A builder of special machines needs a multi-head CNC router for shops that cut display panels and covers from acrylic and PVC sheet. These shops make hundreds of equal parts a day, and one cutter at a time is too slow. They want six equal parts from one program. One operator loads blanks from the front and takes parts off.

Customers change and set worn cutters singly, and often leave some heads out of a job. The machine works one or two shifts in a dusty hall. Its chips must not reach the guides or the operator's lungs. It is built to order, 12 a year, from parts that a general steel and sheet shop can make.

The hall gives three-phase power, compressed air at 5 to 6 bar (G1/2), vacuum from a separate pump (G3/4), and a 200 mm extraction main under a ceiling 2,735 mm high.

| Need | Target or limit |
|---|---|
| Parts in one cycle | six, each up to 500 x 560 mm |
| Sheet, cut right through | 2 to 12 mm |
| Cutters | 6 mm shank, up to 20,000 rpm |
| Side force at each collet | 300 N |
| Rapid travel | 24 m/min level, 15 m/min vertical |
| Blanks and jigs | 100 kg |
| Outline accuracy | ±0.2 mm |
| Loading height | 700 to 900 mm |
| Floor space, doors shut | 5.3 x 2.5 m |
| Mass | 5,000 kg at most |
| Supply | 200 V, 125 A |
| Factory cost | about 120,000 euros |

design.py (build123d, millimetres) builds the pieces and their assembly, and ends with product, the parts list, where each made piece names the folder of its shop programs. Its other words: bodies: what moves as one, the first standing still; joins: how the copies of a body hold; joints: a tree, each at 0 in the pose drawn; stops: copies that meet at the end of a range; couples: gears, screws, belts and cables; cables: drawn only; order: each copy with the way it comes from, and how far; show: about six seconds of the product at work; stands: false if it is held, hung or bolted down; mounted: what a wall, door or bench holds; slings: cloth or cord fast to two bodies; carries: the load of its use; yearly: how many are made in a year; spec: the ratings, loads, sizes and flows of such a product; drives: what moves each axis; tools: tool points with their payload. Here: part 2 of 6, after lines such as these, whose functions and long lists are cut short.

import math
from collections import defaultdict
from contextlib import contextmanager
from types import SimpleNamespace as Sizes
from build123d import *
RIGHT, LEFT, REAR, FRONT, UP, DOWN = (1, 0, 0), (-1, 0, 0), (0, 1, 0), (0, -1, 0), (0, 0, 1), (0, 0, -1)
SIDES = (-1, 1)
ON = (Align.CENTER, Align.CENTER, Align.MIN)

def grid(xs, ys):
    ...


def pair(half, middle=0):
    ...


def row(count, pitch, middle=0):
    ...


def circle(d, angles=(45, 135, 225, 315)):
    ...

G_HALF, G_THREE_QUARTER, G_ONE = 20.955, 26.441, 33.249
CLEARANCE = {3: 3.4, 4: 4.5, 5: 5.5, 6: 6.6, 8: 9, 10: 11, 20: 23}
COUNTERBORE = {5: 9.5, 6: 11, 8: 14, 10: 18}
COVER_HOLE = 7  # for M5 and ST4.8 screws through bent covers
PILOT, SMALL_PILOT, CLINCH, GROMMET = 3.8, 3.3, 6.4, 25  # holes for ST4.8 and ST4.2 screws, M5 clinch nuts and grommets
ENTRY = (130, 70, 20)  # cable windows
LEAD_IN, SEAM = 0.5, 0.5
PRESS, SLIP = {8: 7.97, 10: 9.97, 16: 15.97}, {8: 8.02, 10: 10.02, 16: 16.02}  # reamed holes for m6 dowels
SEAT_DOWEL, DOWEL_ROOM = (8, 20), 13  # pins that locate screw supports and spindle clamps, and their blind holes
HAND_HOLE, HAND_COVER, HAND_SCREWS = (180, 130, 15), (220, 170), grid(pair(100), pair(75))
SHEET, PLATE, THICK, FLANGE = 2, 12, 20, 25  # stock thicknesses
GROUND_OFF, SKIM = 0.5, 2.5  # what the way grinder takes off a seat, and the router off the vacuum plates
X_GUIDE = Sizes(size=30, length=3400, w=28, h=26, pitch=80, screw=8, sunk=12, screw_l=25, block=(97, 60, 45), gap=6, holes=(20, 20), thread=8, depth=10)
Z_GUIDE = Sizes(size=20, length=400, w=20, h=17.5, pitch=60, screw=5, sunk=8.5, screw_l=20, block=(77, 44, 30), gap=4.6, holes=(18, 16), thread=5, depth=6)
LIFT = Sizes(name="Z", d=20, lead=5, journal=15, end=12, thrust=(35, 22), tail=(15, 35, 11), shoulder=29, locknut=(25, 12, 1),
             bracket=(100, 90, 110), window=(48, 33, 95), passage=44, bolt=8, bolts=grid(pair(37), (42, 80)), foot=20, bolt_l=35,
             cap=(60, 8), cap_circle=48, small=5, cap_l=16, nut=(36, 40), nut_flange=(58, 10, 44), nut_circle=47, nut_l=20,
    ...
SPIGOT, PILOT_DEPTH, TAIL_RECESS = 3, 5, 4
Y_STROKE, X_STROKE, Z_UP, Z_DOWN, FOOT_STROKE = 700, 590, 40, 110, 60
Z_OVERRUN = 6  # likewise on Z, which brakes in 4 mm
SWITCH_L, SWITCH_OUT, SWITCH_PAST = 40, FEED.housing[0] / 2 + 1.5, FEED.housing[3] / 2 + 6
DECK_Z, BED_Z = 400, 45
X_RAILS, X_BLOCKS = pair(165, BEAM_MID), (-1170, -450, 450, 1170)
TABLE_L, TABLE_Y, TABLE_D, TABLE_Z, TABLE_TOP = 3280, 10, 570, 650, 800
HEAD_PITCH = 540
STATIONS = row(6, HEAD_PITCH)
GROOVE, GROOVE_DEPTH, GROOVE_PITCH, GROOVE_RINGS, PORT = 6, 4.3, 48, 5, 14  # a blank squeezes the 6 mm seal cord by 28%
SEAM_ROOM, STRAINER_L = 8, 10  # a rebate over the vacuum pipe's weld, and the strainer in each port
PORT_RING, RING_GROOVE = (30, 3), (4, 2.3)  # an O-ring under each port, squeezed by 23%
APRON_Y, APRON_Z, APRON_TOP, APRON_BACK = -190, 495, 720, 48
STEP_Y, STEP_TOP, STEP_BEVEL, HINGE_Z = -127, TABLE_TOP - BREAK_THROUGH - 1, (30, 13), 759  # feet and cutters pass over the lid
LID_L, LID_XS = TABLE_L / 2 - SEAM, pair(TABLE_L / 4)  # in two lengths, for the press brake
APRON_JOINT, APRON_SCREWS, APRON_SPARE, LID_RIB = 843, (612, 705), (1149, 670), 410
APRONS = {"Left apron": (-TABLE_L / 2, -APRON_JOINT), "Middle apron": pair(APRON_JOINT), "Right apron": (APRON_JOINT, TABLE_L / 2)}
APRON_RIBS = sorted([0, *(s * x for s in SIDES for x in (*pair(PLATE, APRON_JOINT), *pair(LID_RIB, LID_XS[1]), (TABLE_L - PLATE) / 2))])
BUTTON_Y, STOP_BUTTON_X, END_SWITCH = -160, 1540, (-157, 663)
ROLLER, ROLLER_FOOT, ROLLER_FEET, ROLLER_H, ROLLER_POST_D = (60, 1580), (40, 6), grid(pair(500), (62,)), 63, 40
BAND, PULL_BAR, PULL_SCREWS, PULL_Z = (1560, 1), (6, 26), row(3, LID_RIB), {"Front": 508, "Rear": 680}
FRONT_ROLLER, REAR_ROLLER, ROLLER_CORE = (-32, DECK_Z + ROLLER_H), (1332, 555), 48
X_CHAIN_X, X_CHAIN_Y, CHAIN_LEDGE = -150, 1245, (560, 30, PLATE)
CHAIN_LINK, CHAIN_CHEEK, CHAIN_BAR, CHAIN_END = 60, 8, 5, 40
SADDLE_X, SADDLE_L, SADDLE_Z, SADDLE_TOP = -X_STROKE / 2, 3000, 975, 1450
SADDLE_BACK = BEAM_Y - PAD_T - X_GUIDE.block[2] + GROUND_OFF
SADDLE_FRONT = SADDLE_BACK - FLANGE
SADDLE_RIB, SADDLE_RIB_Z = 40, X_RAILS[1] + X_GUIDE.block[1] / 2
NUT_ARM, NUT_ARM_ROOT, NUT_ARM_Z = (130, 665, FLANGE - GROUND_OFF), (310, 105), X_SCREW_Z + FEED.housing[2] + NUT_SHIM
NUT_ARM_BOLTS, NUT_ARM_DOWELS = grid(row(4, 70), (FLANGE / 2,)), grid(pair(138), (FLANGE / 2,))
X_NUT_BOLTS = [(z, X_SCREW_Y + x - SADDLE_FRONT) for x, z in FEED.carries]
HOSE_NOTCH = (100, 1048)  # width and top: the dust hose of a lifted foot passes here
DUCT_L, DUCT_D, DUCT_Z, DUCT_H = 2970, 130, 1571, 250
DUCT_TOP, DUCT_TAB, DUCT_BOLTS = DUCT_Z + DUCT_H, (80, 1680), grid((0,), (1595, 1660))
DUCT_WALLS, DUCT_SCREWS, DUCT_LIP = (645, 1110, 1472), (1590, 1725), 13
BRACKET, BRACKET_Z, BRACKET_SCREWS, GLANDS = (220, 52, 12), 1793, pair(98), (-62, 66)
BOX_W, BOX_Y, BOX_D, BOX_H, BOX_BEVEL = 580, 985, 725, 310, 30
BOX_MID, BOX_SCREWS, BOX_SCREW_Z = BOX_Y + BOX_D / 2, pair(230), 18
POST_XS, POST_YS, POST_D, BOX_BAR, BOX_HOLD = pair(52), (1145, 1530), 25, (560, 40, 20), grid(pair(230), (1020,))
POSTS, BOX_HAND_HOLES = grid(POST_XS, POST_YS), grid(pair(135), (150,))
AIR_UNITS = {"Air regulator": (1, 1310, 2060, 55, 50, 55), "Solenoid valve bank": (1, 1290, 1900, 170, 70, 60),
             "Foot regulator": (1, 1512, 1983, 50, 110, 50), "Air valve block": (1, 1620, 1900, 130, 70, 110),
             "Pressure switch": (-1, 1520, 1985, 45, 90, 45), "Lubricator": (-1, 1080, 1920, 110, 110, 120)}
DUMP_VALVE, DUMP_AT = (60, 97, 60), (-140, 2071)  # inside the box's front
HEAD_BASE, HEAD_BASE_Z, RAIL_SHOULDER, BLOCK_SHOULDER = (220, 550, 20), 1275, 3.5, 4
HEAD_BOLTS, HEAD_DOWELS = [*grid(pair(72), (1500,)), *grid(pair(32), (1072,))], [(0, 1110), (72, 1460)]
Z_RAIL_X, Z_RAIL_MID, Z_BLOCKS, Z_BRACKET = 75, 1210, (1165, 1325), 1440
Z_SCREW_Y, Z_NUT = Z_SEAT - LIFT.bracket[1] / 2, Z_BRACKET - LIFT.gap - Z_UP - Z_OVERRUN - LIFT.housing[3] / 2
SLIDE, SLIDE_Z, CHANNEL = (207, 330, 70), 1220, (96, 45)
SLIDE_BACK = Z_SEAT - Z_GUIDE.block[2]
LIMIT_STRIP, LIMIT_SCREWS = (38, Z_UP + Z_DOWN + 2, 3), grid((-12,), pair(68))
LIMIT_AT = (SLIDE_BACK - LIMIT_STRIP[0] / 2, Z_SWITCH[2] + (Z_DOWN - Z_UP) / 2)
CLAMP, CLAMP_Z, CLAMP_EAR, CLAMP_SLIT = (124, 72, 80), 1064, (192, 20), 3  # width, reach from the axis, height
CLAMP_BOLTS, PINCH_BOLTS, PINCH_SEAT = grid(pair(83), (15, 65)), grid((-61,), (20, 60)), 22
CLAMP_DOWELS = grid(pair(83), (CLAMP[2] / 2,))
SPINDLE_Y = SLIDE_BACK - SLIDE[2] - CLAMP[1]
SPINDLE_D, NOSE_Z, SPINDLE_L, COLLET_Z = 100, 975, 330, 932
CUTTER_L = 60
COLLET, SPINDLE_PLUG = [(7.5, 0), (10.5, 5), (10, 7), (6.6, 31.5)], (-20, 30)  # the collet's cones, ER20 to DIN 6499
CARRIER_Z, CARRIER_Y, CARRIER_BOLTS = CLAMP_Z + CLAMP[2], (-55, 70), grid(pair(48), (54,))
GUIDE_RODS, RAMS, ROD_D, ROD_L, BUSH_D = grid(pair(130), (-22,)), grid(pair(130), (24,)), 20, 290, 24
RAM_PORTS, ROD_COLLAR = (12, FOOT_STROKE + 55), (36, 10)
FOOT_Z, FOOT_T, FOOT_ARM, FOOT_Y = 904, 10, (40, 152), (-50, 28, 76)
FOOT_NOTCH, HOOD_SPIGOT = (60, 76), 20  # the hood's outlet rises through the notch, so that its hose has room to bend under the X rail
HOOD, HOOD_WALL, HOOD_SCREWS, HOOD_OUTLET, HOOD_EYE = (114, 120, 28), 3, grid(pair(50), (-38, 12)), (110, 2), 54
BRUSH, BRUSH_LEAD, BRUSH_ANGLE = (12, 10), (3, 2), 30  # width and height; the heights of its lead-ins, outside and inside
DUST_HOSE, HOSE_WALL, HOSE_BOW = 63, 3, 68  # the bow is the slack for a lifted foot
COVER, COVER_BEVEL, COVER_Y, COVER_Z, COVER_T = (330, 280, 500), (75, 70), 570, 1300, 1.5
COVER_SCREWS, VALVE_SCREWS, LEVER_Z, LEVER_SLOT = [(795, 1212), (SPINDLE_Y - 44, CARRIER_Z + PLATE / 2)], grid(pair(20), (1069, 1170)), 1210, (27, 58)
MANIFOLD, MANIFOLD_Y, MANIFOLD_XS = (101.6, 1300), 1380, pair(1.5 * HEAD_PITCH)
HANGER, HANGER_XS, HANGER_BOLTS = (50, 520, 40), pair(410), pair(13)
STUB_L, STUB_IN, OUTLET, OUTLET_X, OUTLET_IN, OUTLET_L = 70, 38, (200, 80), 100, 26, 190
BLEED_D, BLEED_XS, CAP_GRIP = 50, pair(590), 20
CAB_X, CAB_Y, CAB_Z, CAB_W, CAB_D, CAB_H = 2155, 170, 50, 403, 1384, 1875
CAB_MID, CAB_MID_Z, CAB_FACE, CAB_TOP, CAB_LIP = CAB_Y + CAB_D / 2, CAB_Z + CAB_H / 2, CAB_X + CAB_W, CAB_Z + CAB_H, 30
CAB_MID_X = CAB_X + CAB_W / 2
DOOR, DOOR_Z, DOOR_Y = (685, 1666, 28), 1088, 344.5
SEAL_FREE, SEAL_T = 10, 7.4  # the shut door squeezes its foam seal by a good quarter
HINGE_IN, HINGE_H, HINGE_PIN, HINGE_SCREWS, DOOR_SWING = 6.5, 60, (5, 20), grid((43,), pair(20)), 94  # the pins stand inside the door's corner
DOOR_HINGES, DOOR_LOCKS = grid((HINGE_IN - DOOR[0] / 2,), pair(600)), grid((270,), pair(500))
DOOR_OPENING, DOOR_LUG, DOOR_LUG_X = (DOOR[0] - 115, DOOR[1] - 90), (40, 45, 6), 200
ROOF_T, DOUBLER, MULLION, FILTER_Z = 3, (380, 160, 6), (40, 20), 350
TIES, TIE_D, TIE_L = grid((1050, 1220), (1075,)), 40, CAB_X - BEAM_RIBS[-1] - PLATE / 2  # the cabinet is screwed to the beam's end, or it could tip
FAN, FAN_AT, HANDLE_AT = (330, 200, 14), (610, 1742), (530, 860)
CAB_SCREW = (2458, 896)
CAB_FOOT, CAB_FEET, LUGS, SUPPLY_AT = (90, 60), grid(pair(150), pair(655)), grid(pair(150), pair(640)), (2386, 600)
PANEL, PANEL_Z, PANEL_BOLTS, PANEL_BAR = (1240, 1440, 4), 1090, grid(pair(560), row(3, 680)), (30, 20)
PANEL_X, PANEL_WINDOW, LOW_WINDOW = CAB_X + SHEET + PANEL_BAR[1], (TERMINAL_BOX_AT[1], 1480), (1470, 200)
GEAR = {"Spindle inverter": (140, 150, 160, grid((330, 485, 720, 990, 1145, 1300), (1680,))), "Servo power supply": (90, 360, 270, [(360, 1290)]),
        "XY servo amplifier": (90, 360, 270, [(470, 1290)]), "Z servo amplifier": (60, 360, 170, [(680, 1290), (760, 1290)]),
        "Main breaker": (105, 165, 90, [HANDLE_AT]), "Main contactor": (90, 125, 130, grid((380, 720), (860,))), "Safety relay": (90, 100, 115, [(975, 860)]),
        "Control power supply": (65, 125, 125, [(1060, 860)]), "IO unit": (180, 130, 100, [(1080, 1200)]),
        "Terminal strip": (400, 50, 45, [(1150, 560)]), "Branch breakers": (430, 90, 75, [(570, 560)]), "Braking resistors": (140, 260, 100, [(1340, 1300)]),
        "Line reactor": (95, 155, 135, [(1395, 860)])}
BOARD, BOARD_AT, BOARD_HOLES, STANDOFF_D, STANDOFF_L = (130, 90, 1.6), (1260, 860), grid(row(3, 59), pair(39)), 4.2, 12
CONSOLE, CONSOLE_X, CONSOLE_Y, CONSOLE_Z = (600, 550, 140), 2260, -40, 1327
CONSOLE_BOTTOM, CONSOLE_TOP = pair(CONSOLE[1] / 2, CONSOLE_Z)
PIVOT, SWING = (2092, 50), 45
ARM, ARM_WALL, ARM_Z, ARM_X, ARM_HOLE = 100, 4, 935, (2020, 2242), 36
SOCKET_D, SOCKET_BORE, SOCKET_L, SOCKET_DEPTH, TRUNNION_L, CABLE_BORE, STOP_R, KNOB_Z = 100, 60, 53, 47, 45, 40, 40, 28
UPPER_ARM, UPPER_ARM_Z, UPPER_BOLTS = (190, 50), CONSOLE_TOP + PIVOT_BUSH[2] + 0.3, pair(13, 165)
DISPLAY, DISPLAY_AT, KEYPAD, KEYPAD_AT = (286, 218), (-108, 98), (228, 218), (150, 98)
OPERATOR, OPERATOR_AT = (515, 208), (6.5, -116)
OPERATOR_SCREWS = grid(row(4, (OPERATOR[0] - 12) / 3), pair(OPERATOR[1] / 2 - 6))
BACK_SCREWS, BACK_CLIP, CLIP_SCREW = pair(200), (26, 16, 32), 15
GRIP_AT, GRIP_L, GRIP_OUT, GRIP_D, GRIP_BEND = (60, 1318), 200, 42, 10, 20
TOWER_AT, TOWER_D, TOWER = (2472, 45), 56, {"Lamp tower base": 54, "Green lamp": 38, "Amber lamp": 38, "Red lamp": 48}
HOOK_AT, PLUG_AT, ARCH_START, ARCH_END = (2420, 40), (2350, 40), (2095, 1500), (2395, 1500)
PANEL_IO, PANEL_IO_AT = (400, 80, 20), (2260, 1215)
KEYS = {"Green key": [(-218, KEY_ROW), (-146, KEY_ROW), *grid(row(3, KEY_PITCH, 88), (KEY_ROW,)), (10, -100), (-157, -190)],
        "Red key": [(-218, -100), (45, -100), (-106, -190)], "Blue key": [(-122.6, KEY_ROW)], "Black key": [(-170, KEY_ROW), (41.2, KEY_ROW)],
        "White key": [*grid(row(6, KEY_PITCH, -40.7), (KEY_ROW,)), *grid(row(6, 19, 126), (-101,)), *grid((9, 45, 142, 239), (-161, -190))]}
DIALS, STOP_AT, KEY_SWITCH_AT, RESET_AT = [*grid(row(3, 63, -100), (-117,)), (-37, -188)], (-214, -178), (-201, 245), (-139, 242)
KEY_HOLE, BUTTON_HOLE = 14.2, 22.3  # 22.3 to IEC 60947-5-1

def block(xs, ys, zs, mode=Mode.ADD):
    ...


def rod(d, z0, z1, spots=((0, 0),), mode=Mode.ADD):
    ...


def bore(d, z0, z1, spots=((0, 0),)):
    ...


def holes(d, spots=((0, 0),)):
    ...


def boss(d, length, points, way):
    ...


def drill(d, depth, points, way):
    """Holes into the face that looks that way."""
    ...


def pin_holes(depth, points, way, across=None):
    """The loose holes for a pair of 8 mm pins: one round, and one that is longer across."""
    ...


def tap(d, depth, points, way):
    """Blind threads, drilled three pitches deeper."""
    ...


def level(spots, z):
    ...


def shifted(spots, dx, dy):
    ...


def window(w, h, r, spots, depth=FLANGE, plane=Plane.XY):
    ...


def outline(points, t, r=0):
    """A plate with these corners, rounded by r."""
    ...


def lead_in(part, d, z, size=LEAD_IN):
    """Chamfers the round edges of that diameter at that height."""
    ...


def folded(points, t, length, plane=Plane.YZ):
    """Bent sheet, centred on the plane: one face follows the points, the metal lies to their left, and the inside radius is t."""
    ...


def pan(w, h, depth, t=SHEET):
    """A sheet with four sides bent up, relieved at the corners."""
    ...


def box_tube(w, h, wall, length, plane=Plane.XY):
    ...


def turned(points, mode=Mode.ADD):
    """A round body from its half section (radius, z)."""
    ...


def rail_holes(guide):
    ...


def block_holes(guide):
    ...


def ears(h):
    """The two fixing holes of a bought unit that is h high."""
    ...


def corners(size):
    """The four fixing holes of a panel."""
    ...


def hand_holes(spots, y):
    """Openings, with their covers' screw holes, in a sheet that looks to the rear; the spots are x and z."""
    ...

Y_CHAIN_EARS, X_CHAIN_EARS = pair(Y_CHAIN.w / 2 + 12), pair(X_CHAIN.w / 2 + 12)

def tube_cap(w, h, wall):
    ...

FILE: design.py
def make_apron_rib():
    """Carries the apron and its lid; the outer two close the ends. Its origin is the table's lower front edge."""
    front, step, top = APRON_Y + SHEET, STEP_Y + SHEET + 1, STEP_TOP - SHEET
    ledge, bottom = APRON_TOP - SHEET - 1, APRON_Z + SHEET + 1
    edge = [(TABLE_Y, top), (step + STEP_BEVEL[0], top), (step, top - STEP_BEVEL[1]), (step, ledge), (front, ledge), (front, bottom),
            (APRON_BACK, bottom), (APRON_BACK, TABLE_Z), (TABLE_Y, TABLE_Z)]
    with BuildPart() as rib:
        outline(shifted(edge, -TABLE_Y, -TABLE_Z), PLATE)
        fillet(rib.edges().filter_by(Axis.Z).group_by(Axis.X)[0], 3)
        holes(BUTTON_HOLE, shifted([END_SWITCH], -TABLE_Y, -TABLE_Z))
        tap(5, 10, [(front - TABLE_Y, z - TABLE_Z, PLATE / 2) for z in APRON_SCREWS], LEFT)
        tap(5, 12, [(APRON_BACK - TABLE_Y, PULL_Z["Front"] - TABLE_Z, PLATE / 2)], RIGHT)
    return rib.part


def apron_length(left, right):
    """Its front lies on z = 0, with y up from the lower edge."""
    height, ledge, middle = APRON_TOP - APRON_Z, STEP_Y - APRON_Y, (left + right) / 2
    with BuildPart() as apron:
        folded([(0, APRON_BACK - APRON_Y), (0, 0), (height, 0), (height, ledge), (HINGE_Z - 2 - APRON_Z, ledge)], SHEET, right - left - SEAM)
        bore(COVER_HOLE, 0, SHEET, [(middle - x, z - APRON_Z) for x, z in grid(APRON_RIBS, APRON_SCREWS) if left < x < right])
        if left < APRON_SPARE[0] < right:
            bore(PILOT, 0, SHEET, [(middle - APRON_SPARE[0], APRON_SPARE[1] - APRON_Z)])
        drill(BUTTON_HOLE, SHEET, [(middle - x, height, BUTTON_Y - APRON_Y) for x in (*STATIONS, STOP_BUTTON_X) if left < x < right], REAR)
    return apron.part


def make_left_apron():
    return apron_length(*APRONS["Left apron"])


def make_middle_apron():
    return apron_length(*APRONS["Middle apron"])


def make_right_apron():
    return apron_length(*APRONS["Right apron"])


def make_apron_lid():
    """Its top lies on z = 0, with y from the step's front."""
    with BuildPart() as lid:
        folded([(0, STEP_TOP - HINGE_Z - 2), (0, STEP_BEVEL[1]), (STEP_BEVEL[0], 0), (TABLE_Y - 1 - STEP_Y, 0)], SHEET, LID_L)
    return lid.part


def make_roller_post():
    length = REAR_ROLLER[1] - ROLLER_H - DECK_Z
    with BuildPart() as post:
        rod(ROLLER_POST_D, 0, length)
        tap(8, 14, [(0, 0, length)], UP)
    return post.part


# ---- Saddle

SADDLE_BOLTS = [p for spot in grid(X_BLOCKS, X_RAILS) for p in shifted(block_holes(X_GUIDE), *spot)]
HEAD_TOP = HEAD_BASE_Z + HEAD_BASE[1] / 2
# Ground seats, as spans of x and of height: for the blocks on the back, and for the heads on the front
BLOCK_SEATS = [(pair(X_GUIDE.block[0] / 2 + 10, x), pair(X_GUIDE.block[1] / 2 + 5, z - SADDLE_Z)) for x, z in grid(X_BLOCKS, X_RAILS)]
HEAD_SEATS = [(pair(HEAD_BASE[0] / 2 + 5, x), (-5, HEAD_TOP + 5 - SADDLE_Z)) for x in STATIONS]
ARM_SEAT = pair(NUT_ARM_ROOT[0] / 2 + 2)


def hose_notches(xs, origin_z):
    w, top = HOSE_NOTCH
    window(w, w, 12, grid(xs, (top - w / 2 - origin_z,)))


def saddle_blank():
    """A long plate with tabs for the nut arm, the heads and the cable duct."""
    tabs = [(0, SADDLE_L, SADDLE_TOP), (0, HEAD_PITCH, NUT_ARM_Z + GROUND_OFF), *((x, HEAD_BASE[0], HEAD_TOP) for x in STATIONS), *((x, *DUCT_TAB) for x in STATIONS)]
    with BuildPart() as blank:
        for x, w, top in tabs:
            block(pair(w / 2, x), (0, top - SADDLE_Z), (0, FLANGE))
        hose_notches(STATIONS, SADDLE_Z)
    return blank.part


def make_saddle():
    """Its back lies on z = 0, with y up from the lower edge."""
    blank = saddle_blank()
    with BuildPart() as saddle:
        add(blank)
        for xs, ys in BLOCK_SEATS:
            block(xs, ys, (0, GROUND_OFF), Mode.SUBTRACT)
        for xs, ys in HEAD_SEATS:
            block(xs, ys, (FLANGE - GROUND_OFF, FLANGE), Mode.SUBTRACT)
        block(ARM_SEAT, (NUT_ARM_Z - SADDLE_Z, HEAD_TOP - SADDLE_Z), (0, FLANGE), Mode.SUBTRACT)
        holes(CLEARANCE[X_GUIDE.thread], shifted(SADDLE_BOLTS, 0, -SADDLE_Z))
        for d, spots in ((10, HEAD_BOLTS), (PRESS[8], HEAD_DOWELS), (COVER_HOLE, DUCT_BOLTS)):
            holes(d, [p for x in STATIONS for p in shifted(spots, x, -SADDLE_Z)])
        tap(10, 20, [(x, NUT_ARM_Z - SADDLE_Z, z) for x, z in NUT_ARM_BOLTS], REAR)
        drill(PRESS[10], 25, [(x, NUT_ARM_Z - SADDLE_Z, z) for x, z in NUT_ARM_DOWELS], REAR)
        tap(10, 22, [(m + h + x, 0, FLANGE / 2) for m in MANIFOLD_XS for h in HANGER_XS for x in HANGER_BOLTS], FRONT)
    return saddle.part


def make_saddle_rib():
    """Its ground underside, y = 0, rests on the upper blocks."""
    with BuildPart() as rib:
        block(pair(SADDLE_L / 2 - 50), (0, SADDLE_RIB - GROUND_OFF), (0, SADDLE_RIB))
    return rib.part


def make_nut_arm(spare=0):
    """Its wide root, doweled to the saddle, takes the X screw's thrust; its tail carries the valve box"""
    (w, length, t), (root, neck) = NUT_ARM, NUT_ARM_ROOT
    half = [(root / 2, 0), (root / 2, FLANGE), (w / 2, neck), (w / 2, length)]
    with BuildPart() as arm:
        outline([*half, *[(-x, y) for x, y in half[::-1]]], t + spare, 5)
        holes(CLEARANCE[10], [*NUT_ARM_BOLTS, *X_NUT_BOLTS, *shifted(POSTS, 0, -SADDLE_FRONT)])
        holes(SLIP[10], NUT_ARM_DOWELS)
    return arm.part


def make_box_post():
    length = DUCT_TOP - NUT_ARM_Z - NUT_ARM[2]
    with BuildPart() as post:
        rod(POST_D, 0, length)
        tap(10, 20, [(0, 0, 0)], DOWN)
        tap(6, 16, [(0, 0, length)], UP)
    return post.part


def make_box_bar():
    """Stiffens the valve box's floor over two posts"""
    with BuildPart() as bar:
        Box(*BOX_BAR, align=ON)
        holes(COVER_HOLE, grid(POST_XS, (0,)))
    return bar.part


def make_hand_hole_cover():
    with BuildPart() as cover:
        Box(*HAND_COVER, SHEET, align=ON)
        fillet(cover.edges().filter_by(Axis.Z), 6)
        holes(COVER_HOLE, HAND_SCREWS)
    return cover.part


def make_cable_duct():
    """Front and bottom of the duct. Its front lies on z = 0, with y up from the lower edge."""
    with BuildPart() as duct:
        folded([(0, DUCT_D - SHEET - 0.5), (0, 0), (DUCT_H - SHEET - 0.5, 0)], SHEET, DUCT_L)
        holes(COVER_HOLE, [(s * x, z - DUCT_Z) for s in SIDES for x, z in grid(DUCT_WALLS, DUCT_SCREWS)])
        for x in STATIONS:
            holes(CLINCH, shifted([*DUCT_BOLTS, *grid(BRACKET_SCREWS, (BRACKET_Z,))], x, -DUCT_Z))
            for d, gland in zip((36, 26), GLANDS):
                holes(d, [(x - gland, BRACKET_Z - DUCT_Z)])
    return duct.part


def make_cable_duct_lid():
    """Top and back of the duct. Its top lies on z = 0, with y from the duct's front."""
    with BuildPart() as lid:
        folded([(0, 0), (DUCT_D, 0), (DUCT_D, DUCT_H)], SHEET, DUCT_L)
        holes(COVER_HOLE, [(s * x, DUCT_D / 2) for s in SIDES for x in DUCT_WALLS])
        holes(PILOT, shifted(BOX_HOLD, 0, -SADDLE_BACK))
        window(300, 40, 10, [(0, BOX_HOLD[0][1] - SADDLE_BACK)], SHEET)  # air tubes come down from the valve box
        window(110, 50, 10, [(0, 49)], 2 * SHEET, Plane.XZ.offset(-DUCT_D))  # cables come in from the chain
        hand_holes(grid(STATIONS, (DUCT_H / 2,)), DUCT_D)
    return lid.part


def duct_wall(is_open):
    w, h = DUCT_D - 2 * SHEET, DUCT_H - 2 * SHEET
    with BuildPart() as wall:
        pan(w, h, 2 * DUCT_LIP)
        drill(PILOT, w, [(w / 2, z - DUCT_Z - DUCT_H / 2, DUCT_LIP) for z in DUCT_SCREWS], RIGHT)
        drill(PILOT, SHEET, [(0, h / 2, DUCT_LIP)], REAR)
        if is_open:
            window(w - 30, h - 30, 15, [(0, 0)], SHEET)
    return wall.part


def make_cable_duct_end():
    return duct_wall(False)


def make_cable_duct_frame():
    return duct_wall(True)


def make_conduit_bracket():
    with BuildPart() as bracket:
        Box(*BRACKET, align=ON)
        for d, x in zip((G_ONE, G_HALF), GLANDS):
            holes(d, [(x, 0)])
        holes(CLEARANCE[5], grid(BRACKET_SCREWS, (0,)))
    return bracket.part


def make_valve_box_floor():
    w, d = BOX_W - 2 * SHEET - 1, BOX_D - 2 * SHEET
    with BuildPart() as floor:
        pan(w, d, 30)
        drill(PILOT, d, [(x, d / 2, BOX_SCREW_Z) for x in BOX_SCREWS], REAR)
        holes(COVER_HOLE, shifted([*POSTS, *BOX_HOLD], 0, -BOX_MID))
        holes(PILOT, [(X_CHAIN_X - CHAIN_END / 2, X_CHAIN_Y + y - BOX_MID) for y in X_CHAIN_EARS])
        window(300, 40, 10, [(0, BOX_HOLD[0][1] - BOX_MID)], SHEET)
        window(100, 110, 10, [(X_CHAIN_X + 55, X_CHAIN_Y - BOX_MID)], SHEET)
    return floor.part


def box_profile(inset):
    """The valve box from the side, with y from its middle and z down from its top."""
    half = BOX_D / 2 - inset
    return [(-half, BOX_H), (-half, inset), (half - BOX_BEVEL, inset), (half, BOX_BEVEL + inset), (half, BOX_H)]


def make_valve_box():
    with BuildPart() as shell:
        folded(box_profile(0), SHEET, BOX_W - 2 * SHEET)
        drill(COVER_HOLE, BOX_D, [(x, BOX_D / 2, BOX_H - BOX_SCREW_Z) for x in BOX_SCREWS], REAR)
        drill(COVER_HOLE, SHEET, [(x - DUMP_AT[0], -BOX_D / 2, DUCT_TOP + BOX_H - DUMP_AT[1]) for _, x in ears(DUMP_VALVE[1])], FRONT)
        hand_holes([(x, BOX_H - z) for x, z in BOX_HAND_HOLES], BOX_D / 2)
    return shell.part


def valve_box_side(side):
    with BuildPart() as plate:
        outline([(y, BOX_H - z) for y, z in box_profile(0)], SHEET, 2 * SHEET)
        for s, y, z, w, h, _ in AIR_UNITS.values():
            if s == side:
                holes(PILOT, shifted(ears(h), y - BOX_MID, z - DUCT_TOP))
                window(w - 16, 30, 8, [(y - BOX_MID, z - DUCT_TOP)])  # for its tubes and lead
    return plate.part


def make_valve_box_left():
    return valve_box_side(-1)


def make_valve_box_right():
    return valve_box_side(1)


def make_dust_manifold():
    d, length = MANIFOLD
    with BuildPart() as tube:
        with BuildSketch(Plane.YZ):
            Circle(d / 2)
            Circle(d / 2 - SHEET, mode=Mode.SUBTRACT)
        extrude(amount=length / 2, both=True)
        drill(DUST_HOSE, d / 2, [(x, -d / 2, 0) for x in row(3, HEAD_PITCH)], FRONT)
        drill(BLEED_D, d / 2, [(x, d / 2, 0) for x in BLEED_XS], REAR)
        with BuildSketch():
            with Locations((OUTLET_X, 0)):
                SlotOverall(*OUTLET)
        extrude(amount=d, mode=Mode.SUBTRACT)
    return tube.part


def make_manifold_stub():
    with BuildPart() as stub:
        rod(DUST_HOSE, 0, STUB_L)
        holes(DUST_HOSE - 2 * SHEET)
    return stub.part


def make_manifold_hanger():
    with BuildPart() as hanger:
        block(pair(HANGER[0] / 2), (0, HANGER[1]), (0, HANGER[2]))
        holes(CLEARANCE[10], grid(HANGER_BOLTS, (FLANGE / 2,)))
    return hanger.part


# ---- Heads

Z_TAIL = Z_NUT - LIFT.housing[3] / 2 - Z_DOWN - Z_OVERRUN - LIFT.gap
SLIDE_BOLTS = [(x + across, z + along) for x, z in grid(pair(Z_RAIL_X), Z_BLOCKS) for along, across in block_holes(Z_GUIDE)]
SLIDE_GRIP = 25


def make_head_base():
    """Its back lies on z = 0, and each rail against a shoulder"""
    w, h, t = HEAD_BASE
    tail = Z_TAIL - LIFT.support[2] / 2 - HEAD_BASE_Z
    with BuildPart() as base:
        Box(w, h, t + RAIL_SHOULDER, align=ON)
        block(pair(Z_RAIL_X + Z_GUIDE.w / 2), pair(h / 2), (t, t + RAIL_SHOULDER), Mode.SUBTRACT)
        tap(Z_GUIDE.screw, 13, [(x, Z_RAIL_MID + z - HEAD_BASE_Z, t) for x in pair(Z_RAIL_X) for z, _ in rail_holes(Z_GUIDE)], UP)
        holes(LIFT.bolt, shifted(LIFT.bolts, 0, Z_BRACKET - HEAD_BASE_Z))
        holes(LIFT.carry, grid(pair(LIFT.support_x), (tail,)))
        holes(PRESS[8], [*shifted(LIFT.dowels, 0, Z_BRACKET - HEAD_BASE_Z), *grid(LIFT.support_dowels, (tail,))])
        pin_holes(t, level(shifted(HEAD_DOWELS, 0, -HEAD_BASE_Z), t), UP, REAR)
        hose_notches([0], HEAD_BASE_Z)
        holes(CLEARANCE[10], shifted(HEAD_BOLTS, 0, -HEAD_BASE_Z))
    return base.part


def make_z_slide():
    """Its back, on the four blocks, lies on z = 0, with a shoulder for the left two; the channel takes the screw"""
    (w, h, t), flank = SLIDE, Z_RAIL_X + Z_GUIDE.block[1] / 2
    with BuildPart() as slide:
        block(pair(w / 2), pair(h / 2), (-BLOCK_SHOULDER, t))
        block((-flank, w / 2), pair(h / 2), (-BLOCK_SHOULDER, 0), Mode.SUBTRACT)
        Box(CHANNEL[0], h, CHANNEL[1], align=ON, mode=Mode.SUBTRACT)
        with Locations(*level(shifted(SLIDE_BOLTS, 0, -SLIDE_Z), t)):
            CounterBoreHole(CLEARANCE[5] / 2, COUNTERBORE[5] / 2, t - SLIDE_GRIP)
        holes(CLEARANCE[LIFT.carry], shifted(LIFT.carries, 0, Z_NUT - SLIDE_Z))
        tap(8, 17, level(shifted(CLAMP_BOLTS, 0, CLAMP_Z - SLIDE_Z), t), UP)
        bore(PRESS[8], t - DOWEL_ROOM, t, shifted(CLAMP_DOWELS, 0, CLAMP_Z - SLIDE_Z))
        tap(5, 9, [(w / 2, z - SLIDE_Z, SLIDE_BACK - y) for y, z in shifted(LIMIT_SCREWS, *LIMIT_AT)], RIGHT)
        y, z = COVER_SCREWS[0]
        for way in (LEFT, RIGHT):
            tap(5, 12, [(way[0] * w / 2, z - SLIDE_Z, SLIDE_BACK - y)], way)
    return slide.part


def make_limit_strip():
    with BuildPart() as strip:
        Box(*LIMIT_STRIP, align=ON)
        holes(6, LIMIT_SCREWS)
    return strip.part


def make_spindle_clamp():
    """A slit bore, 100 H7, that two screws draw shut on the spindle"""
    (w, reach, h), (ear_w, ear_t) = CLAMP, CLAMP_EAR
    half = [(w / 2, -reach), (w / 2, reach - ear_t), (ear_w / 2, reach - ear_t), (ear_w / 2, reach)]
    with BuildPart() as clamp:
        with BuildSketch() as plan:
            Polygon(*half, *[(-x, y) for x, y in half[::-1]], align=None)
            fillet([v for v in plan.vertices() if abs(v.X) < ear_w / 2 - 1 and v.Y > 0], 12)
            fillet(plan.vertices().group_by(Axis.Y)[0], 5)
        extrude(amount=h)
        holes(SPINDLE_D)
        lead_in(clamp, SPINDLE_D, h)
        block(pair(CLAMP_SLIT / 2), (-reach, 0), (0, h), Mode.SUBTRACT)
        drill(CLEARANCE[8], ear_t, [(x, reach, z) for x, z in CLAMP_BOLTS], REAR)
        pin_holes(ear_t, [(x, reach, z) for x, z in CLAMP_DOWELS], REAR)
        drill(COUNTERBORE[8], w / 2 - PINCH_SEAT, [(w / 2, y, z) for y, z in PINCH_BOLTS], RIGHT)
        drill(CLEARANCE[8], w / 2, [(w / 2, y, z) for y, z in PINCH_BOLTS], RIGHT)
        tap(8, 20, [(0, y, z) for y, z in PINCH_BOLTS], RIGHT)
        tap(8, 16, level(CARRIER_BOLTS, h), UP)
    return clamp.part


def make_rod_carrier():
    """Holds the pressure foot's bushes and cylinders, and steadies the cover"""
    half = COVER[0] / 2 - COVER_T
    with BuildPart() as carrier:
        block(pair(half), CARRIER_Y, (0, PLATE))
        holes(SPINDLE_D + 4)
        block(pair(SPINDLE_D / 2 + 2), (CARRIER_Y[0], 0), (0, PLATE), Mode.SUBTRACT)
        holes(CLEARANCE[8], CARRIER_BOLTS)
        holes(BUSH_D, GUIDE_RODS)
        lead_in(carrier, BUSH_D, PLATE)
        holes(22, RAMS)
        for way in (LEFT, RIGHT):
            tap(5, 10, [(way[0] * half, COVER_SCREWS[1][0] - SPINDLE_Y, PLATE / 2)], way)
    return carrier.part


def make_guide_rod():
    with BuildPart() as guide:
        rod(ROD_D, 0, ROD_L)
        tap(8, 17, [(0, 0, 0)], DOWN)
    return guide.part


def make_pressure_foot():
    """Bears on the hood's back and both its sides."""
    (inner, outer), (front, bar, back) = FOOT_ARM, FOOT_Y
    half = [(inner, bar), (inner, front), (outer, front), (outer, back), (FOOT_NOTCH[1], back), (FOOT_NOTCH[0], HOOD[1] / 2)]
    with BuildPart() as foot:
        outline([*half, *[(-x, y) for x, y in half[::-1]]], FOOT_T, 8)
        holes(CLEARANCE[8], GUIDE_RODS)
        holes(CLEARANCE[6], RAMS)
        holes(CLEARANCE[4], HOOD_SCREWS)
    return foot.part


def hood_outlet(inset, mode):
    """The flat duct behind the hood, which flows into the hose's spigot."""
    (w, d, h), (end, z) = HOOD, HOOD_OUTLET
    ends, sections = (d / 2 - BRUSH[0], d / 2 + 4), []
    for y in ends:
        with BuildSketch(Plane.XZ.offset(-y)) as flat:
            with Locations((0, -h / 2)):
                RectangleRounded(w - 4 - 2 * inset, h - 2 * inset, 6 - inset)
        sections.append(flat.sketch)
    with BuildSketch(Plane.XZ.offset(HOOD_SPIGOT - end)) as spigot:
        with Locations((0, z)):
            RectangleRounded(DUST_HOSE - 2 * inset, DUST_HOSE - 2 * inset, DUST_HOSE / 2 - inset - 0.5)
    extrude(sections[0], ends[1] - ends[0], dir=REAR, mode=mode)
    loft([sections[1], spigot.sketch], mode=mode)
    extrude(spigot.sketch, HOOD_SPIGOT, dir=REAR, mode=mode)


def hood_plan(inset, z):
    with BuildSketch(Plane.XY.offset(z), mode=Mode.PRIVATE) as plan:
        RectangleRounded(HOOD[0] - 2 * inset, HOOD[1] - 2 * inset, BRUSH[0] + 2 - inset)
    return plan.sketch


def make_dust_hood():
    """Open below, with a ledge for the brush."""
    h = HOOD[2]
    with BuildPart() as hood:
        extrude(hood_plan(0, 0), -h)
        hood_outlet(0, Mode.ADD)
        extrude(hood_plan(HOOD_WALL, -HOOD_WALL), 2 * HOOD_WALL - h, mode=Mode.SUBTRACT)
        extrude(hood_plan(BRUSH[0], -h), HOOD_WALL, mode=Mode.SUBTRACT)
        hood_outlet(HOOD_WALL, Mode.SUBTRACT)
        rod(9.6, -h, 0, HOOD_SCREWS)
        bore(SMALL_PILOT, -16, 0, HOOD_SCREWS)
        bore(HOOD_EYE, -HOOD_WALL, 0)
    return hood.part


def make_head_cover():
    """Its front lies on z = 0; open above and below."""
    (w, d, h), (across, deep) = COVER, COVER_BEVEL
    half = [(w / 2 - across, 0), (w / 2, deep), (w / 2, d)]
    with BuildPart() as cover:
        folded([*[(-x, z) for x, z in half[::-1]], *half], COVER_T, h, Plane.XZ)
        window(*LEVER_SLOT, 2, [(0, LEVER_Z - COVER_Z)])
        holes(CLEARANCE[5], shifted(VALVE_SCREWS, 0, -COVER_Z))
        drill(COVER_HOLE, w, [(w / 2, z - COVER_Z, y - COVER_Y) for y, z in COVER_SCREWS], RIGHT)
    return cover.part


# ---- Cabinet: on its walls x runs to the rear and y up

def on_panel(spots):
    return shifted(spots, -CAB_MID, -PANEL_Z)


def make_cabinet_shell():
    """The back and both ends, in one sheet."""
    half = [(CAB_D / 2, 0), (CAB_D / 2, CAB_W), (CAB_D / 2 - CAB_LIP, CAB_W)]
    with BuildPart() as shell:
        folded([*[(-x, z) for x, z in half[::-1]], *half], SHEET, CAB_H, Plane.XZ)
        window(*ENTRY, shifted([PANEL_WINDOW, LOW_WINDOW], -CAB_MID, -CAB_MID_Z))
        front = [(GROMMET, *ARCH_END), (PILOT, *CAB_SCREW), *((CLEARANCE[8], PIVOT[0] + x, UPPER_ARM_Z + THICK / 2) for x in UPPER_BOLTS)]
        for d, x, z in front:
            drill(d, SHEET, [(-CAB_D / 2, z - CAB_MID_Z, x - CAB_X)], LEFT)
        window(CLEARANCE[8], 25, 4, shifted(TIES, -CAB_MID, -CAB_MID_Z))  # slots, as the bed is levelled
        window(FAN[1] - 40, FAN[0] - 40, 5, [(FILTER_Z - CAB_MID_Z, CAB_W / 2)], SHEET, Plane.YZ.offset(CAB_D / 2))
        drill(PILOT, SHEET, [(CAB_D / 2, FILTER_Z - CAB_MID_Z + z, CAB_W / 2 + x) for x, z in corners(FAN)], RIGHT)
    return shell.part


def make_cabinet_floor():
    with BuildPart() as floor:
        pan(CAB_W - 2 * SHEET, CAB_D - 2 * SHEET, CAB_LIP)
    return floor.part


def make_cabinet_roof():
    with BuildPart() as roof:
        pan(CAB_W - 2 * SHEET, CAB_D - 2 * SHEET, CAB_LIP, ROOF_T)
        holes(50.5, [(SUPPLY_AT[0] - CAB_MID_X, CAB_MID - SUPPLY_AT[1])])
    return roof.part


def on_doors(spots):
    """Places on the front door, and their mirror images on the rear door, from the cabinet's middle."""
    return [(s * (DOOR_Y - x), z + DOOR_Z - CAB_MID_Z) for s in SIDES for x, z in spots]


def make_arm_doubler():
    """Spreads a console arm's load over the cabinet's end wall"""
    with BuildPart() as doubler:
        Box(*DOUBLER, align=ON)
        holes(CLEARANCE[8], [(CAB_MID_X - PIVOT[0] - x, 0) for x in UPPER_BOLTS])
        holes(COVER_HOLE, [(CAB_MID_X - CAB_SCREW[0], CAB_SCREW[1] - ARM_Z)])
    return doubler.part


def make_mullion():
    with BuildPart() as mullion:
        box_tube(*MULLION, SHEET, CAB_H - 2 * CAB_LIP)
    return mullion.part


def make_door_frame():
    with BuildPart() as frame:
        Box(CAB_D - 2 * CAB_LIP, CAB_H, SHEET, align=ON)
        window(*DOOR_OPENING, 10, on_doors([(8, 0)]))
        holes(PILOT, on_doors([p for hinge in DOOR_HINGES for p in shifted(HINGE_SCREWS, *hinge)]))
    return frame.part


def cabinet_door(is_front):
    with BuildPart() as door:
        pan(*DOOR)
        holes(BUTTON_HOLE, [(-x, z) for x, z in DOOR_LOCKS])
        if is_front:
            fan, handle = [(CAB_MID - DOOR_Y - y, z - DOOR_Z) for y, z in (FAN_AT, HANDLE_AT)]
            window(FAN[0] - 40, FAN[1] - 40, 5, [fan], SHEET)
            holes(PILOT, [*shifted(corners(FAN), *fan), *shifted(ears(120), *handle)])
            holes(32, [handle])
    return door.part


def make_front_door():
    return cabinet_door(True)


def make_rear_door():
    return cabinet_door(False)


def make_door_lug():
    """Reaches in under the doorway's upper edge, so that the shut rear door can't be lifted off its pins"""
    w, reach, t = DOOR_LUG
    with BuildPart() as lug:
        block(pair(w / 2), (0, reach), (0, t))
        fillet(lug.edges().filter_by(Axis.Z).group_by(Axis.Y)[-1], 5)
    return lug.part


def make_door_seal():
    with BuildPart() as seal:
        Box(CAB_D - 4, DOOR[1] + 10, SEAL_FREE, align=ON)
        window(DOOR[0] - 56, DOOR[1] - 56, 3, grid(pair(DOOR_Y), (0,)))
    return seal.part


def make_cabinet_foot():
    with BuildPart() as foot:
        box_tube(CAB_FOOT[1], CAB_Z, ARM_WALL, CAB_FOOT[0], Plane.YZ.offset(-CAB_FOOT[0] / 2))
    return foot.part

def make_lifting_lug():
    with BuildPart() as lug:
        block(pair(35), (0, 70), (0, 6))
        fillet(lug.edges().filter_by(Axis.Z).group_by(Axis.Y)[-1], 30)
        holes(32, [(0, 38)])
    return lug.part


def make_panel_bar():
    with BuildPart() as bar:
        Box(PANEL_BAR[0], PANEL[1], PANEL_BAR[1])
        tap(6, 12, [(0, z, PANEL_BAR[1] / 2) for _, z in PANEL_BOLTS[:3]], UP)
    return bar.part


def make_mounting_plate():
    with BuildPart() as plate:
        Box(*PANEL, align=ON)
        holes(7.5, PANEL_BOLTS)
        holes(28, on_panel(TIES))  # for the tie screws and their key
        window(ENTRY[0] + 30, ENTRY[1] + 30, ENTRY[2], on_panel([PANEL_WINDOW]))
        for _, h, _, spots in GEAR.values():
            holes(5, [p for spot in on_panel(spots) for p in shifted(ears(h), *spot)])
        holes(STANDOFF_D, on_panel(shifted(BOARD_HOLES, *BOARD_AT)))
    return plate.part


def make_brake_board():
    with BuildPart() as board:
        Box(*BOARD, align=ON)
        holes(3.2, BOARD_HOLES)
    return board.part


# ---- Console

# Size, place, screws and thickness of each panel on its face
CONSOLE_PANELS = [(DISPLAY, DISPLAY_AT, corners(DISPLAY), 5), (KEYPAD, KEYPAD_AT, corners(KEYPAD), 5), (OPERATOR, OPERATOR_AT, OPERATOR_SCREWS, SHEET)]


def arm_tube(length):
    """Square tube along x, mitred at x = 0."""
    box_tube(ARM, ARM, ARM_WALL, length + ARM / 2, Plane.YZ.offset(-length))
    split(bisect_by=Plane((0, 0, 0), z_dir=(-1, -1, 0)))


def make_console_arm():
    with BuildPart() as arm:
        arm_tube(ARM_X[1] - ARM_X[0])
        holes(ARM_HOLE, [(PIVOT[0] - ARM_X[1], 0)])
    return arm.part


def make_console_arm_root():
    with BuildPart() as root:
        arm_tube(CAB_Y - PIVOT[1])
    return root.part


def make_console_arm_cap():
    return tube_cap(ARM, ARM, ARM_WALL)


def make_swivel_socket():
    with BuildPart() as socket:
        rod(SOCKET_D, 0, SOCKET_L)
        bore(SOCKET_BORE, SOCKET_L - SOCKET_DEPTH, SOCKET_L)
        holes(CABLE_BORE)
        lead_in(socket, SOCKET_BORE, SOCKET_L, 1)
        drill(8, SOCKET_D / 2, [(-SOCKET_D / 2, 0, KNOB_Z)], LEFT)
        bore(PRESS[10], SOCKET_L - 12, SOCKET_L, [(STOP_R, 0)])
    return socket.part


def make_swivel_trunnion():
    """Turns in the socket; the stop pin runs in the curved slot of its flange."""
    flange = CONSOLE_BOTTOM - ARM_Z - ARM / 2 - SOCKET_L
    with BuildPart() as trunnion:
        rod(SOCKET_D, 0, flange)
        rod(SOCKET_BORE - 0.1, -TRUNNION_L, 0)
        holes(CABLE_BORE)
        lead_in(trunnion, SOCKET_BORE - 0.1, -TRUNNION_L, 1)
        holes(6, circle(2 * STOP_R, (130, 230, 320)))
        with BuildSketch():
            with BuildLine(mode=Mode.PRIVATE):
                track = CenterArc((0, 0), STOP_R, 0.7, SWING - 1.4)
            SlotArc(track, 11)
        extrude(amount=flange, mode=Mode.SUBTRACT)
    return trunnion.part


def make_upper_arm():
    (length, w), back = UPPER_ARM, CAB_Y - PIVOT[1]
    with BuildPart() as arm:
        outline([(-w / 2, -w / 2), (length, -w / 2), (length, back), (length - w, back), (length - w, w / 2), (-w / 2, w / 2)], THICK, 3)
        holes(PRESS[10])
        tap(8, 20, [(x, back, THICK / 2) for x in UPPER_BOLTS], REAR)
    return arm.part


def make_console_case():
    """Its face lies on z = 0, seen from inside."""
    w, h, d = CONSOLE

    def rim(spots, s):
        return [(CONSOLE_X - x, s * h / 2, y - CONSOLE_Y) for x, y in spots]

    with BuildPart() as case:
        pan(w, h, d)
        for size, (x, z), fixings, _ in CONSOLE_PANELS:
            window(size[0] - 24, size[1] - 24, 3, [(-x, z)], SHEET)
            holes(SMALL_PILOT, shifted(fixings, -x, z))
        holes(BUTTON_HOLE, [(-x, z) for x, z in (KEY_SWITCH_AT, RESET_AT)])
        for size, spots in ((10.3, [PIVOT]), (BUTTON_HOLE, [TOWER_AT])):
            drill(size, SHEET, rim(spots, 1), REAR)
        for size, spots in ((CABLE_BORE, [PIVOT]), (COVER_HOLE, shifted(circle(2 * STOP_R, (130, 230, 320)), *PIVOT)), (CLINCH, [HOOK_AT]), (BUTTON_HOLE, [PLUG_AT])):
            drill(size, SHEET, rim(spots, -1), FRONT)
        drill(COVER_HOLE, w, [(w / 2, z, d - 11) for z in BACK_SCREWS], RIGHT)
        drill(COVER_HOLE, SHEET, [(-w / 2, z - CONSOLE_Z, GRIP_AT[0] - CONSOLE_Y) for z in pair(GRIP_L / 2, GRIP_AT[1])], LEFT)
    return case.part


def make_console_back():
    w, h = CONSOLE[0] - 2 * SHEET, CONSOLE[1] - 2 * SHEET - 1
    with BuildPart() as back:
        folded([(-w / 2, 20), (-w / 2, 0), (w / 2, 0), (w / 2, 20)], SHEET, h, Plane.XZ)
        drill(PILOT, w, [(w / 2, z, 11) for z in BACK_SCREWS], RIGHT)
        holes(GROMMET, shifted([ARCH_START], -CONSOLE_X, -CONSOLE_Z))
        holes(CLINCH, shifted(ears(PANEL_IO[1]), PANEL_IO_AT[0] - CONSOLE_X, PANEL_IO_AT[1] - CONSOLE_Z))
    return back.part


def make_back_clip():
    """Its outer corner is the origin; the long leg lies on the console's side, the short one behind its back."""
    side, behind, h = BACK_CLIP
    with BuildPart() as clip:
        folded([(-side, 0), (0, 0), (0, behind)], SHEET, h, Plane.XZ)
        holes(COVER_HOLE, [(-CLIP_SCREW, 0)])
    return clip.part


def make_operator_panel():
    x, z = OPERATOR_AT
    with BuildPart() as panel:
        Box(*OPERATOR, SHEET, align=ON)
        fillet(panel.edges().filter_by(Axis.Z), 3)
        holes(CLEARANCE[4], OPERATOR_SCREWS)
        holes(KEY_HOLE, shifted([*(p for spots in KEYS.values() for p in spots), *DIALS], -x, -z))
        holes(BUTTON_HOLE, shifted([STOP_AT], -x, -z))
    return panel.part


def make_console_handle():
    with BuildPart() as handle:
        with BuildLine(Plane.YZ):
            FilletPolyline((-GRIP_L / 2, 0), (-GRIP_L / 2, GRIP_OUT), (GRIP_L / 2, GRIP_OUT), (GRIP_L / 2, 0), radius=GRIP_BEND)
        with BuildSketch():
            with Locations((0, -GRIP_L / 2)):
                Circle(GRIP_D / 2)
        sweep()
        tap(5, 10, level(grid((0,), pair(GRIP_L / 2)), 0), DOWN)
    return handle.part


# ---- Bought parts, to their catalogue sizes

def socket_key(across, top, depth):
    with BuildSketch(Plane.XY.offset(top)) as key:
        RegularPolygon(across / 2, 6, major_radius=False)
    extrude(key.sketch, -depth, mode=Mode.SUBTRACT)


def hexagon(across, z0, z1):
    with BuildSketch(Plane.XY.offset(z0)) as flats:
        RegularPolygon(across / 2, 6, major_radius=False)
    extrude(flats.sketch, z1 - z0)


def make_cap_screw(d, length):
    head, key = {3: (5.5, 2.5), 5: (8.5, 4), 6: (10, 5), 8: (13, 6), 10: (16, 8)}[d]
    with BuildPart() as screw:
        rod(d, -length, 0)
        rod(head, 0, d)
        socket_key(key, d, 0.55 * d)
    return screw.part


def make_button_screw(d, length):
    head, high, key = {5: (9.5, 2.75, 3), 6: (10.5, 3.3, 4)}[d]
    with BuildPart() as screw:
        turned([(0, -length), (d / 2, -length), (d / 2, 0), (head / 2, 0), (head / 2, 0.3 * high), (head / 4, high), (0, high)])
        socket_key(key, high, 0.6 * high)
    return screw.part


def make_tapping_screw(d, length):
    head, high = {4.2: (8, 3.5), 4.8: (9.1, 4)}[d]
    with BuildPart() as screw:
        turned([(0, -length), (0.1 * d, -length), (d / 2, 0.8 * d - length), (d / 2, 0), (head / 2, 0), (head / 2, 0.55 * high), (head / 3, high), (0, high)])
        with Locations(*[Pos(0, 0, high) * Rot(0, 0, angle) for angle in (0, 90)]):
            Box(d, 1, high, mode=Mode.SUBTRACT)
    return screw.part


def make_clinch_nut():
    with BuildPart() as nut:
        rod(CLINCH, -0.9, 0)
        rod(8.7, 0, 2)
        holes(5)
    return nut.part


def make_grommet(wall, size=None, d=GROMMET):
    """Lines a round hole, or a window of that size, in a wall under z = 0."""
    with BuildPart() as grommet:
        for over, z0, z1, mode in ((0, -wall, 0, Mode.ADD), (1.5, 0, 2, Mode.ADD), (0.8, -wall - 2, -wall, Mode.ADD), (-2, -wall - 2, 2, Mode.SUBTRACT)):
            with BuildSketch(Plane.XY.offset(z0)):
                if size:
                    RectangleRounded(size[0] + 2 * over, size[1] + 2 * over, size[2] + over)
                else:
                    Circle(d / 2 + over)
            extrude(amount=z1 - z0, mode=mode)
    return grommet.part


def make_drain_plug():
    with BuildPart() as plug:
        rod(GROMMET + 0.6, -SHEET, 0)
        rod(GROMMET + 5, 0, 2)
        rod(GROMMET + 1.6, -SHEET - 2, -SHEET)
        bore(GROMMET - 3, -SHEET - 2, 0)
    return plug.part


def make_port_ring():
    inside, cord = PORT_RING
    with BuildPart() as ring:
        Torus((inside + cord) / 2, cord / 2)
    return ring.part


def make_seal_cord():
    """Square sponge cord in a station's outer groove, which grips it."""
    side, w = 2 * GROOVE_RINGS * GROOVE_PITCH, GROOVE + 0.4
    with BuildPart() as cord:
        with BuildSketch():
            RectangleRounded(side + w, side + w, w / 2)
            Rectangle(side - w, side - w, mode=Mode.SUBTRACT)
        extrude(amount=GROOVE)
    return cord.part


def make_port_strainer():
    """Its rubber collar; the mesh across it is left out"""
    return make_ring(PORT - 2, PORT + 0.3, STRAINER_L)


def make_hood_brush():
    """The foot rides on its bristles, which are drawn as one solid"""
    (w, h), run = BRUSH, 1 / math.tan(math.radians(BRUSH_ANGLE))
    with BuildPart() as brush:
        for inset, lead, way, mode in ((0, BRUSH_LEAD[0], 1, Mode.ADD), (w, BRUSH_LEAD[1], -1, Mode.SUBTRACT)):
            extrude(hood_plan(inset, 0), lead - h, mode=mode)
            loft([hood_plan(inset, lead - h), hood_plan(inset + way * lead * run, -h)], mode=mode)
    return brush.part


def make_rod_collar():
    d, h = ROD_COLLAR
    with BuildPart() as collar:
        rod(d, 0, h)
        holes(ROD_D)
        block(pair(0.5), (0, d), (0, h), Mode.SUBTRACT)
    return collar.part


def make_circlip(k):
    groove, outside, t = k.circlip
    with BuildPart() as clip:
        rod(outside, 0, t)
        holes(groove)
        block(pair(1.5), (0, outside), (0, t), Mode.SUBTRACT)
    return clip.part


def make_hex_bolt(d, length):
    with BuildPart() as bolt:
        rod(d, -length, 0)
        hexagon(1.5 * d, 0, 0.625 * d)
    return bolt.part


def make_hex_nut(d, across, high):
    with BuildPart() as nut:
        hexagon(across, 0, high)
        holes(d)
    return nut.part


def make_ring(inside, outside, length):
    with BuildPart() as ring:
        rod(outside, 0, length)
        holes(inside)
    return ring.part


def make_dowel(d, length):
    with BuildPart() as dowel:
        rod(d, 0, length)
        chamfer(dowel.edges().filter_by(GeomType.CIRCLE), 0.6)
    return dowel.part


def make_bearing_ring(inside, outside, width, is_inner):
    race = round(inside + 0.32 * (outside - inside), 1)
    return make_ring(inside, race, width) if is_inner else make_ring(race + 0.1, outside, width)


def rail_section(guide, play):
    w, h = guide.w, guide.h
    half = [(w / 2, 0), (w / 2, 0.3 * h), (0.36 * w, 0.45 * h), (0.36 * w, 0.6 * h), (w / 2, 0.75 * h), (w / 2, h)]
    with BuildSketch(Plane.YZ) as section:
        Polygon(*half, *[(-y, z) for y, z in half[::-1]], align=None)
        if play:
            offset(amount=play, kind=Kind.INTERSECTION)
    return section.sketch


def make_rail(guide):
    with BuildPart() as rail:
        extrude(rail_section(guide, 0), guide.length / 2, both=True)
        with Locations(*level(rail_holes(guide), guide.h)):
            CounterBoreHole(guide.screw / 2 + 0.5, COUNTERBORE[guide.screw] / 2, guide.sunk)
    return rail.part


def make_guide_block(guide):
    length, w, h = guide.block
    with BuildPart() as carriage:
        block(pair(0.35 * length), pair(w / 2), (guide.gap, h))
        block(pair(length / 2), pair(w / 2 - 1), (guide.gap, h - 1))  # end caps and wipers
        extrude(rail_section(guide, 0.03), length, both=True, mode=Mode.SUBTRACT)
        bore(guide.thread, h - guide.depth, h, block_holes(guide))
    return carriage.part


def screw_span(k, stroke):
    """From the motor bracket's face to the tail support's."""
    return stroke + k.housing[3] + 2 * k.gap


def make_ball_screw(k, stroke):
    tail = -screw_span(k, stroke) - TAIL_RECESS
    (groove, _, clip), seat_end = k.circlip, tail - k.tail[2]
    with BuildPart() as screw:
        rod(k.d, tail, SPIGOT)
        rod(k.tail[0], seat_end, tail)
        rod(groove, seat_end - clip - 0.1, seat_end)  # to DIN 471
        rod(k.tail[0], seat_end - 4, seat_end - clip - 0.1)
        rod(k.journal, SPIGOT, SPIGOT + k.thrust[1] + k.locknut[1] + 2)
        rod(k.end, SPIGOT, k.coupling_z - 4)
        lead_in(screw, k.end, k.coupling_z - 4)
        lead_in(screw, k.tail[0], seat_end - 4)
    return screw.part


def make_ball_nut(k):
    d, t, flats = k.nut_flange
    with BuildPart() as nut:
        rod(d, -t, 0)
        block(pair(d), pair(flats / 2), (-t, 0), Mode.INTERSECT)
        rod(k.nut[0] - 0.03, 0, k.nut[1])
        holes(k.d + 0.1)
        bore(CLEARANCE[k.nut_bolt], -t, 0, circle(k.nut_circle, k.nut_angles))
    return nut.part


def make_coupling(k):
    """Two clamping hubs and the disc pack between them."""
    d, length = k.coupling
    with BuildPart() as coupling:
        rod(d, -length / 2, -3)
        rod(d - 6, -3, 3)
        rod(d, 3, length / 2)
        bore(k.end, -length / 2, 0)
        bore(k.shaft[0], 0, length / 2)
    return coupling.part


def servo_sockets(k):
    """The mouths of the power and the encoder socket."""
    w, _, length, cap = k.motor
    return [(w / 2 + 38, 0, length - 55), (w / 2 + 8, 0, length + cap / 2 - 2)]


def make_servo(k):
    w, flange, length, _ = k.motor
    notch = w / 2 - k.motor_circle / math.sqrt(8) + k.motor_bolt + 1
    with BuildPart() as servo:
        Box(w, w, length, align=ON)
        chamfer(servo.edges().filter_by(Axis.Z), 4)
        with Locations(*level(grid(pair(w / 2), pair(w / 2)), flange)):
            Box(2 * notch, 2 * notch, length, align=ON, mode=Mode.SUBTRACT)
        rod(k.pilot - 0.03, 1 - PILOT_DEPTH, 0)
        holes(CLEARANCE[k.motor_bolt], circle(k.motor_circle))
        bore(k.shaft[0] + 0.1, -PILOT_DEPTH, length - 10)
        boss(28, 40, servo_sockets(k)[:1], LEFT)
    return servo.part


def make_servo_shaft(k):
    with BuildPart() as shaft:
        rod(k.shaft[0], -k.shaft[1], k.motor[2] - 10.1)
        lead_in(shaft, k.shaft[0], -k.shaft[1])
    return shaft.part


def make_encoder(k):
    w, _, length, cap = k.motor
    with BuildPart() as encoder:
        block(pair(w / 2 - 2), pair(w / 2 - 2), (length, length + cap))
        chamfer(encoder.edges().filter_by(Axis.Z), 0.29 * w)
        chamfer(encoder.edges().group_by(Axis.Z)[-1], 5)
        boss(18, 12, servo_sockets(k)[1:], LEFT)
    return encoder.part


def make_buffer(k):
    with BuildPart() as buffer:
        rod(k.buffer[0], 0, k.buffer[1])
        rod(k.small, -1.5 * k.small, 0)
    return buffer.part


def make_proximity_switch():
    with BuildPart() as switch:
        rod(12, 0, SWITCH_L)
    return switch.part


def make_spindle():
    """From the nose up: labyrinth nose, motor barrel, plug."""
    with BuildPart() as spindle:
        rod(84, 0, 70)
        rod(SPINDLE_D, 70, SPINDLE_L)
        lead_in(spindle, 84, 0, 8)
        lead_in(spindle, SPINDLE_D, 70, 2)
        rod(42, SPINDLE_L, SPINDLE_L + SPINDLE_PLUG[1], [(SPINDLE_PLUG[0], 0)])
        bore(25.1, 0, 250)
    return spindle.part


def make_spindle_shaft():
    with BuildPart() as shaft:
        rod(25, -20, 249.9)
        rod(24, COLLET_Z + 7 - NOSE_Z, -20)
        turned([(r, z + COLLET_Z - NOSE_Z) for r, z in [(0, 7), *COLLET[2:], (6.6, 45), (0, 45)]], Mode.SUBTRACT)
    return shaft.part


def make_collet_nut():
    with BuildPart() as nut:
        rod(28, 0, 19)
        lead_in(nut, 28, 0, 2)
        bore(24, 7, 19)
        turned([(0, 0), *COLLET[:2], (10.5, 7), (0, 7)], Mode.SUBTRACT)
    return nut.part


def make_collet():
    """Slit from both ends; the nut drives it into the shaft's cone, which shuts it on the cutter."""
    length = COLLET[-1][1]
    with BuildPart() as collet:
        turned([(2.99, 0), *COLLET, (2.99, length)])
        with Locations(*[Pos(0, 0, 4 if k % 2 else -4) * Rot(0, 0, 45 * k) for k in range(4)]):
            Box(24, 0.6, length, align=ON, mode=Mode.SUBTRACT)
    return collet.part


def make_cutter():
    with BuildPart() as cutter:
        rod(6, 0, CUTTER_L)
        block((0, 3), (0, 3), (0, 16), Mode.SUBTRACT)  # the flute
    return cutter.part


def make_rod_bush():
    with BuildPart() as bush:
        rod(BUSH_D + 0.04, -37, 0)  # a press fit
        rod(30, 0, 3)
        holes(ROD_D + 0.06)
        lead_in(bush, ROD_D + 0.06, -37)
    return bush.part
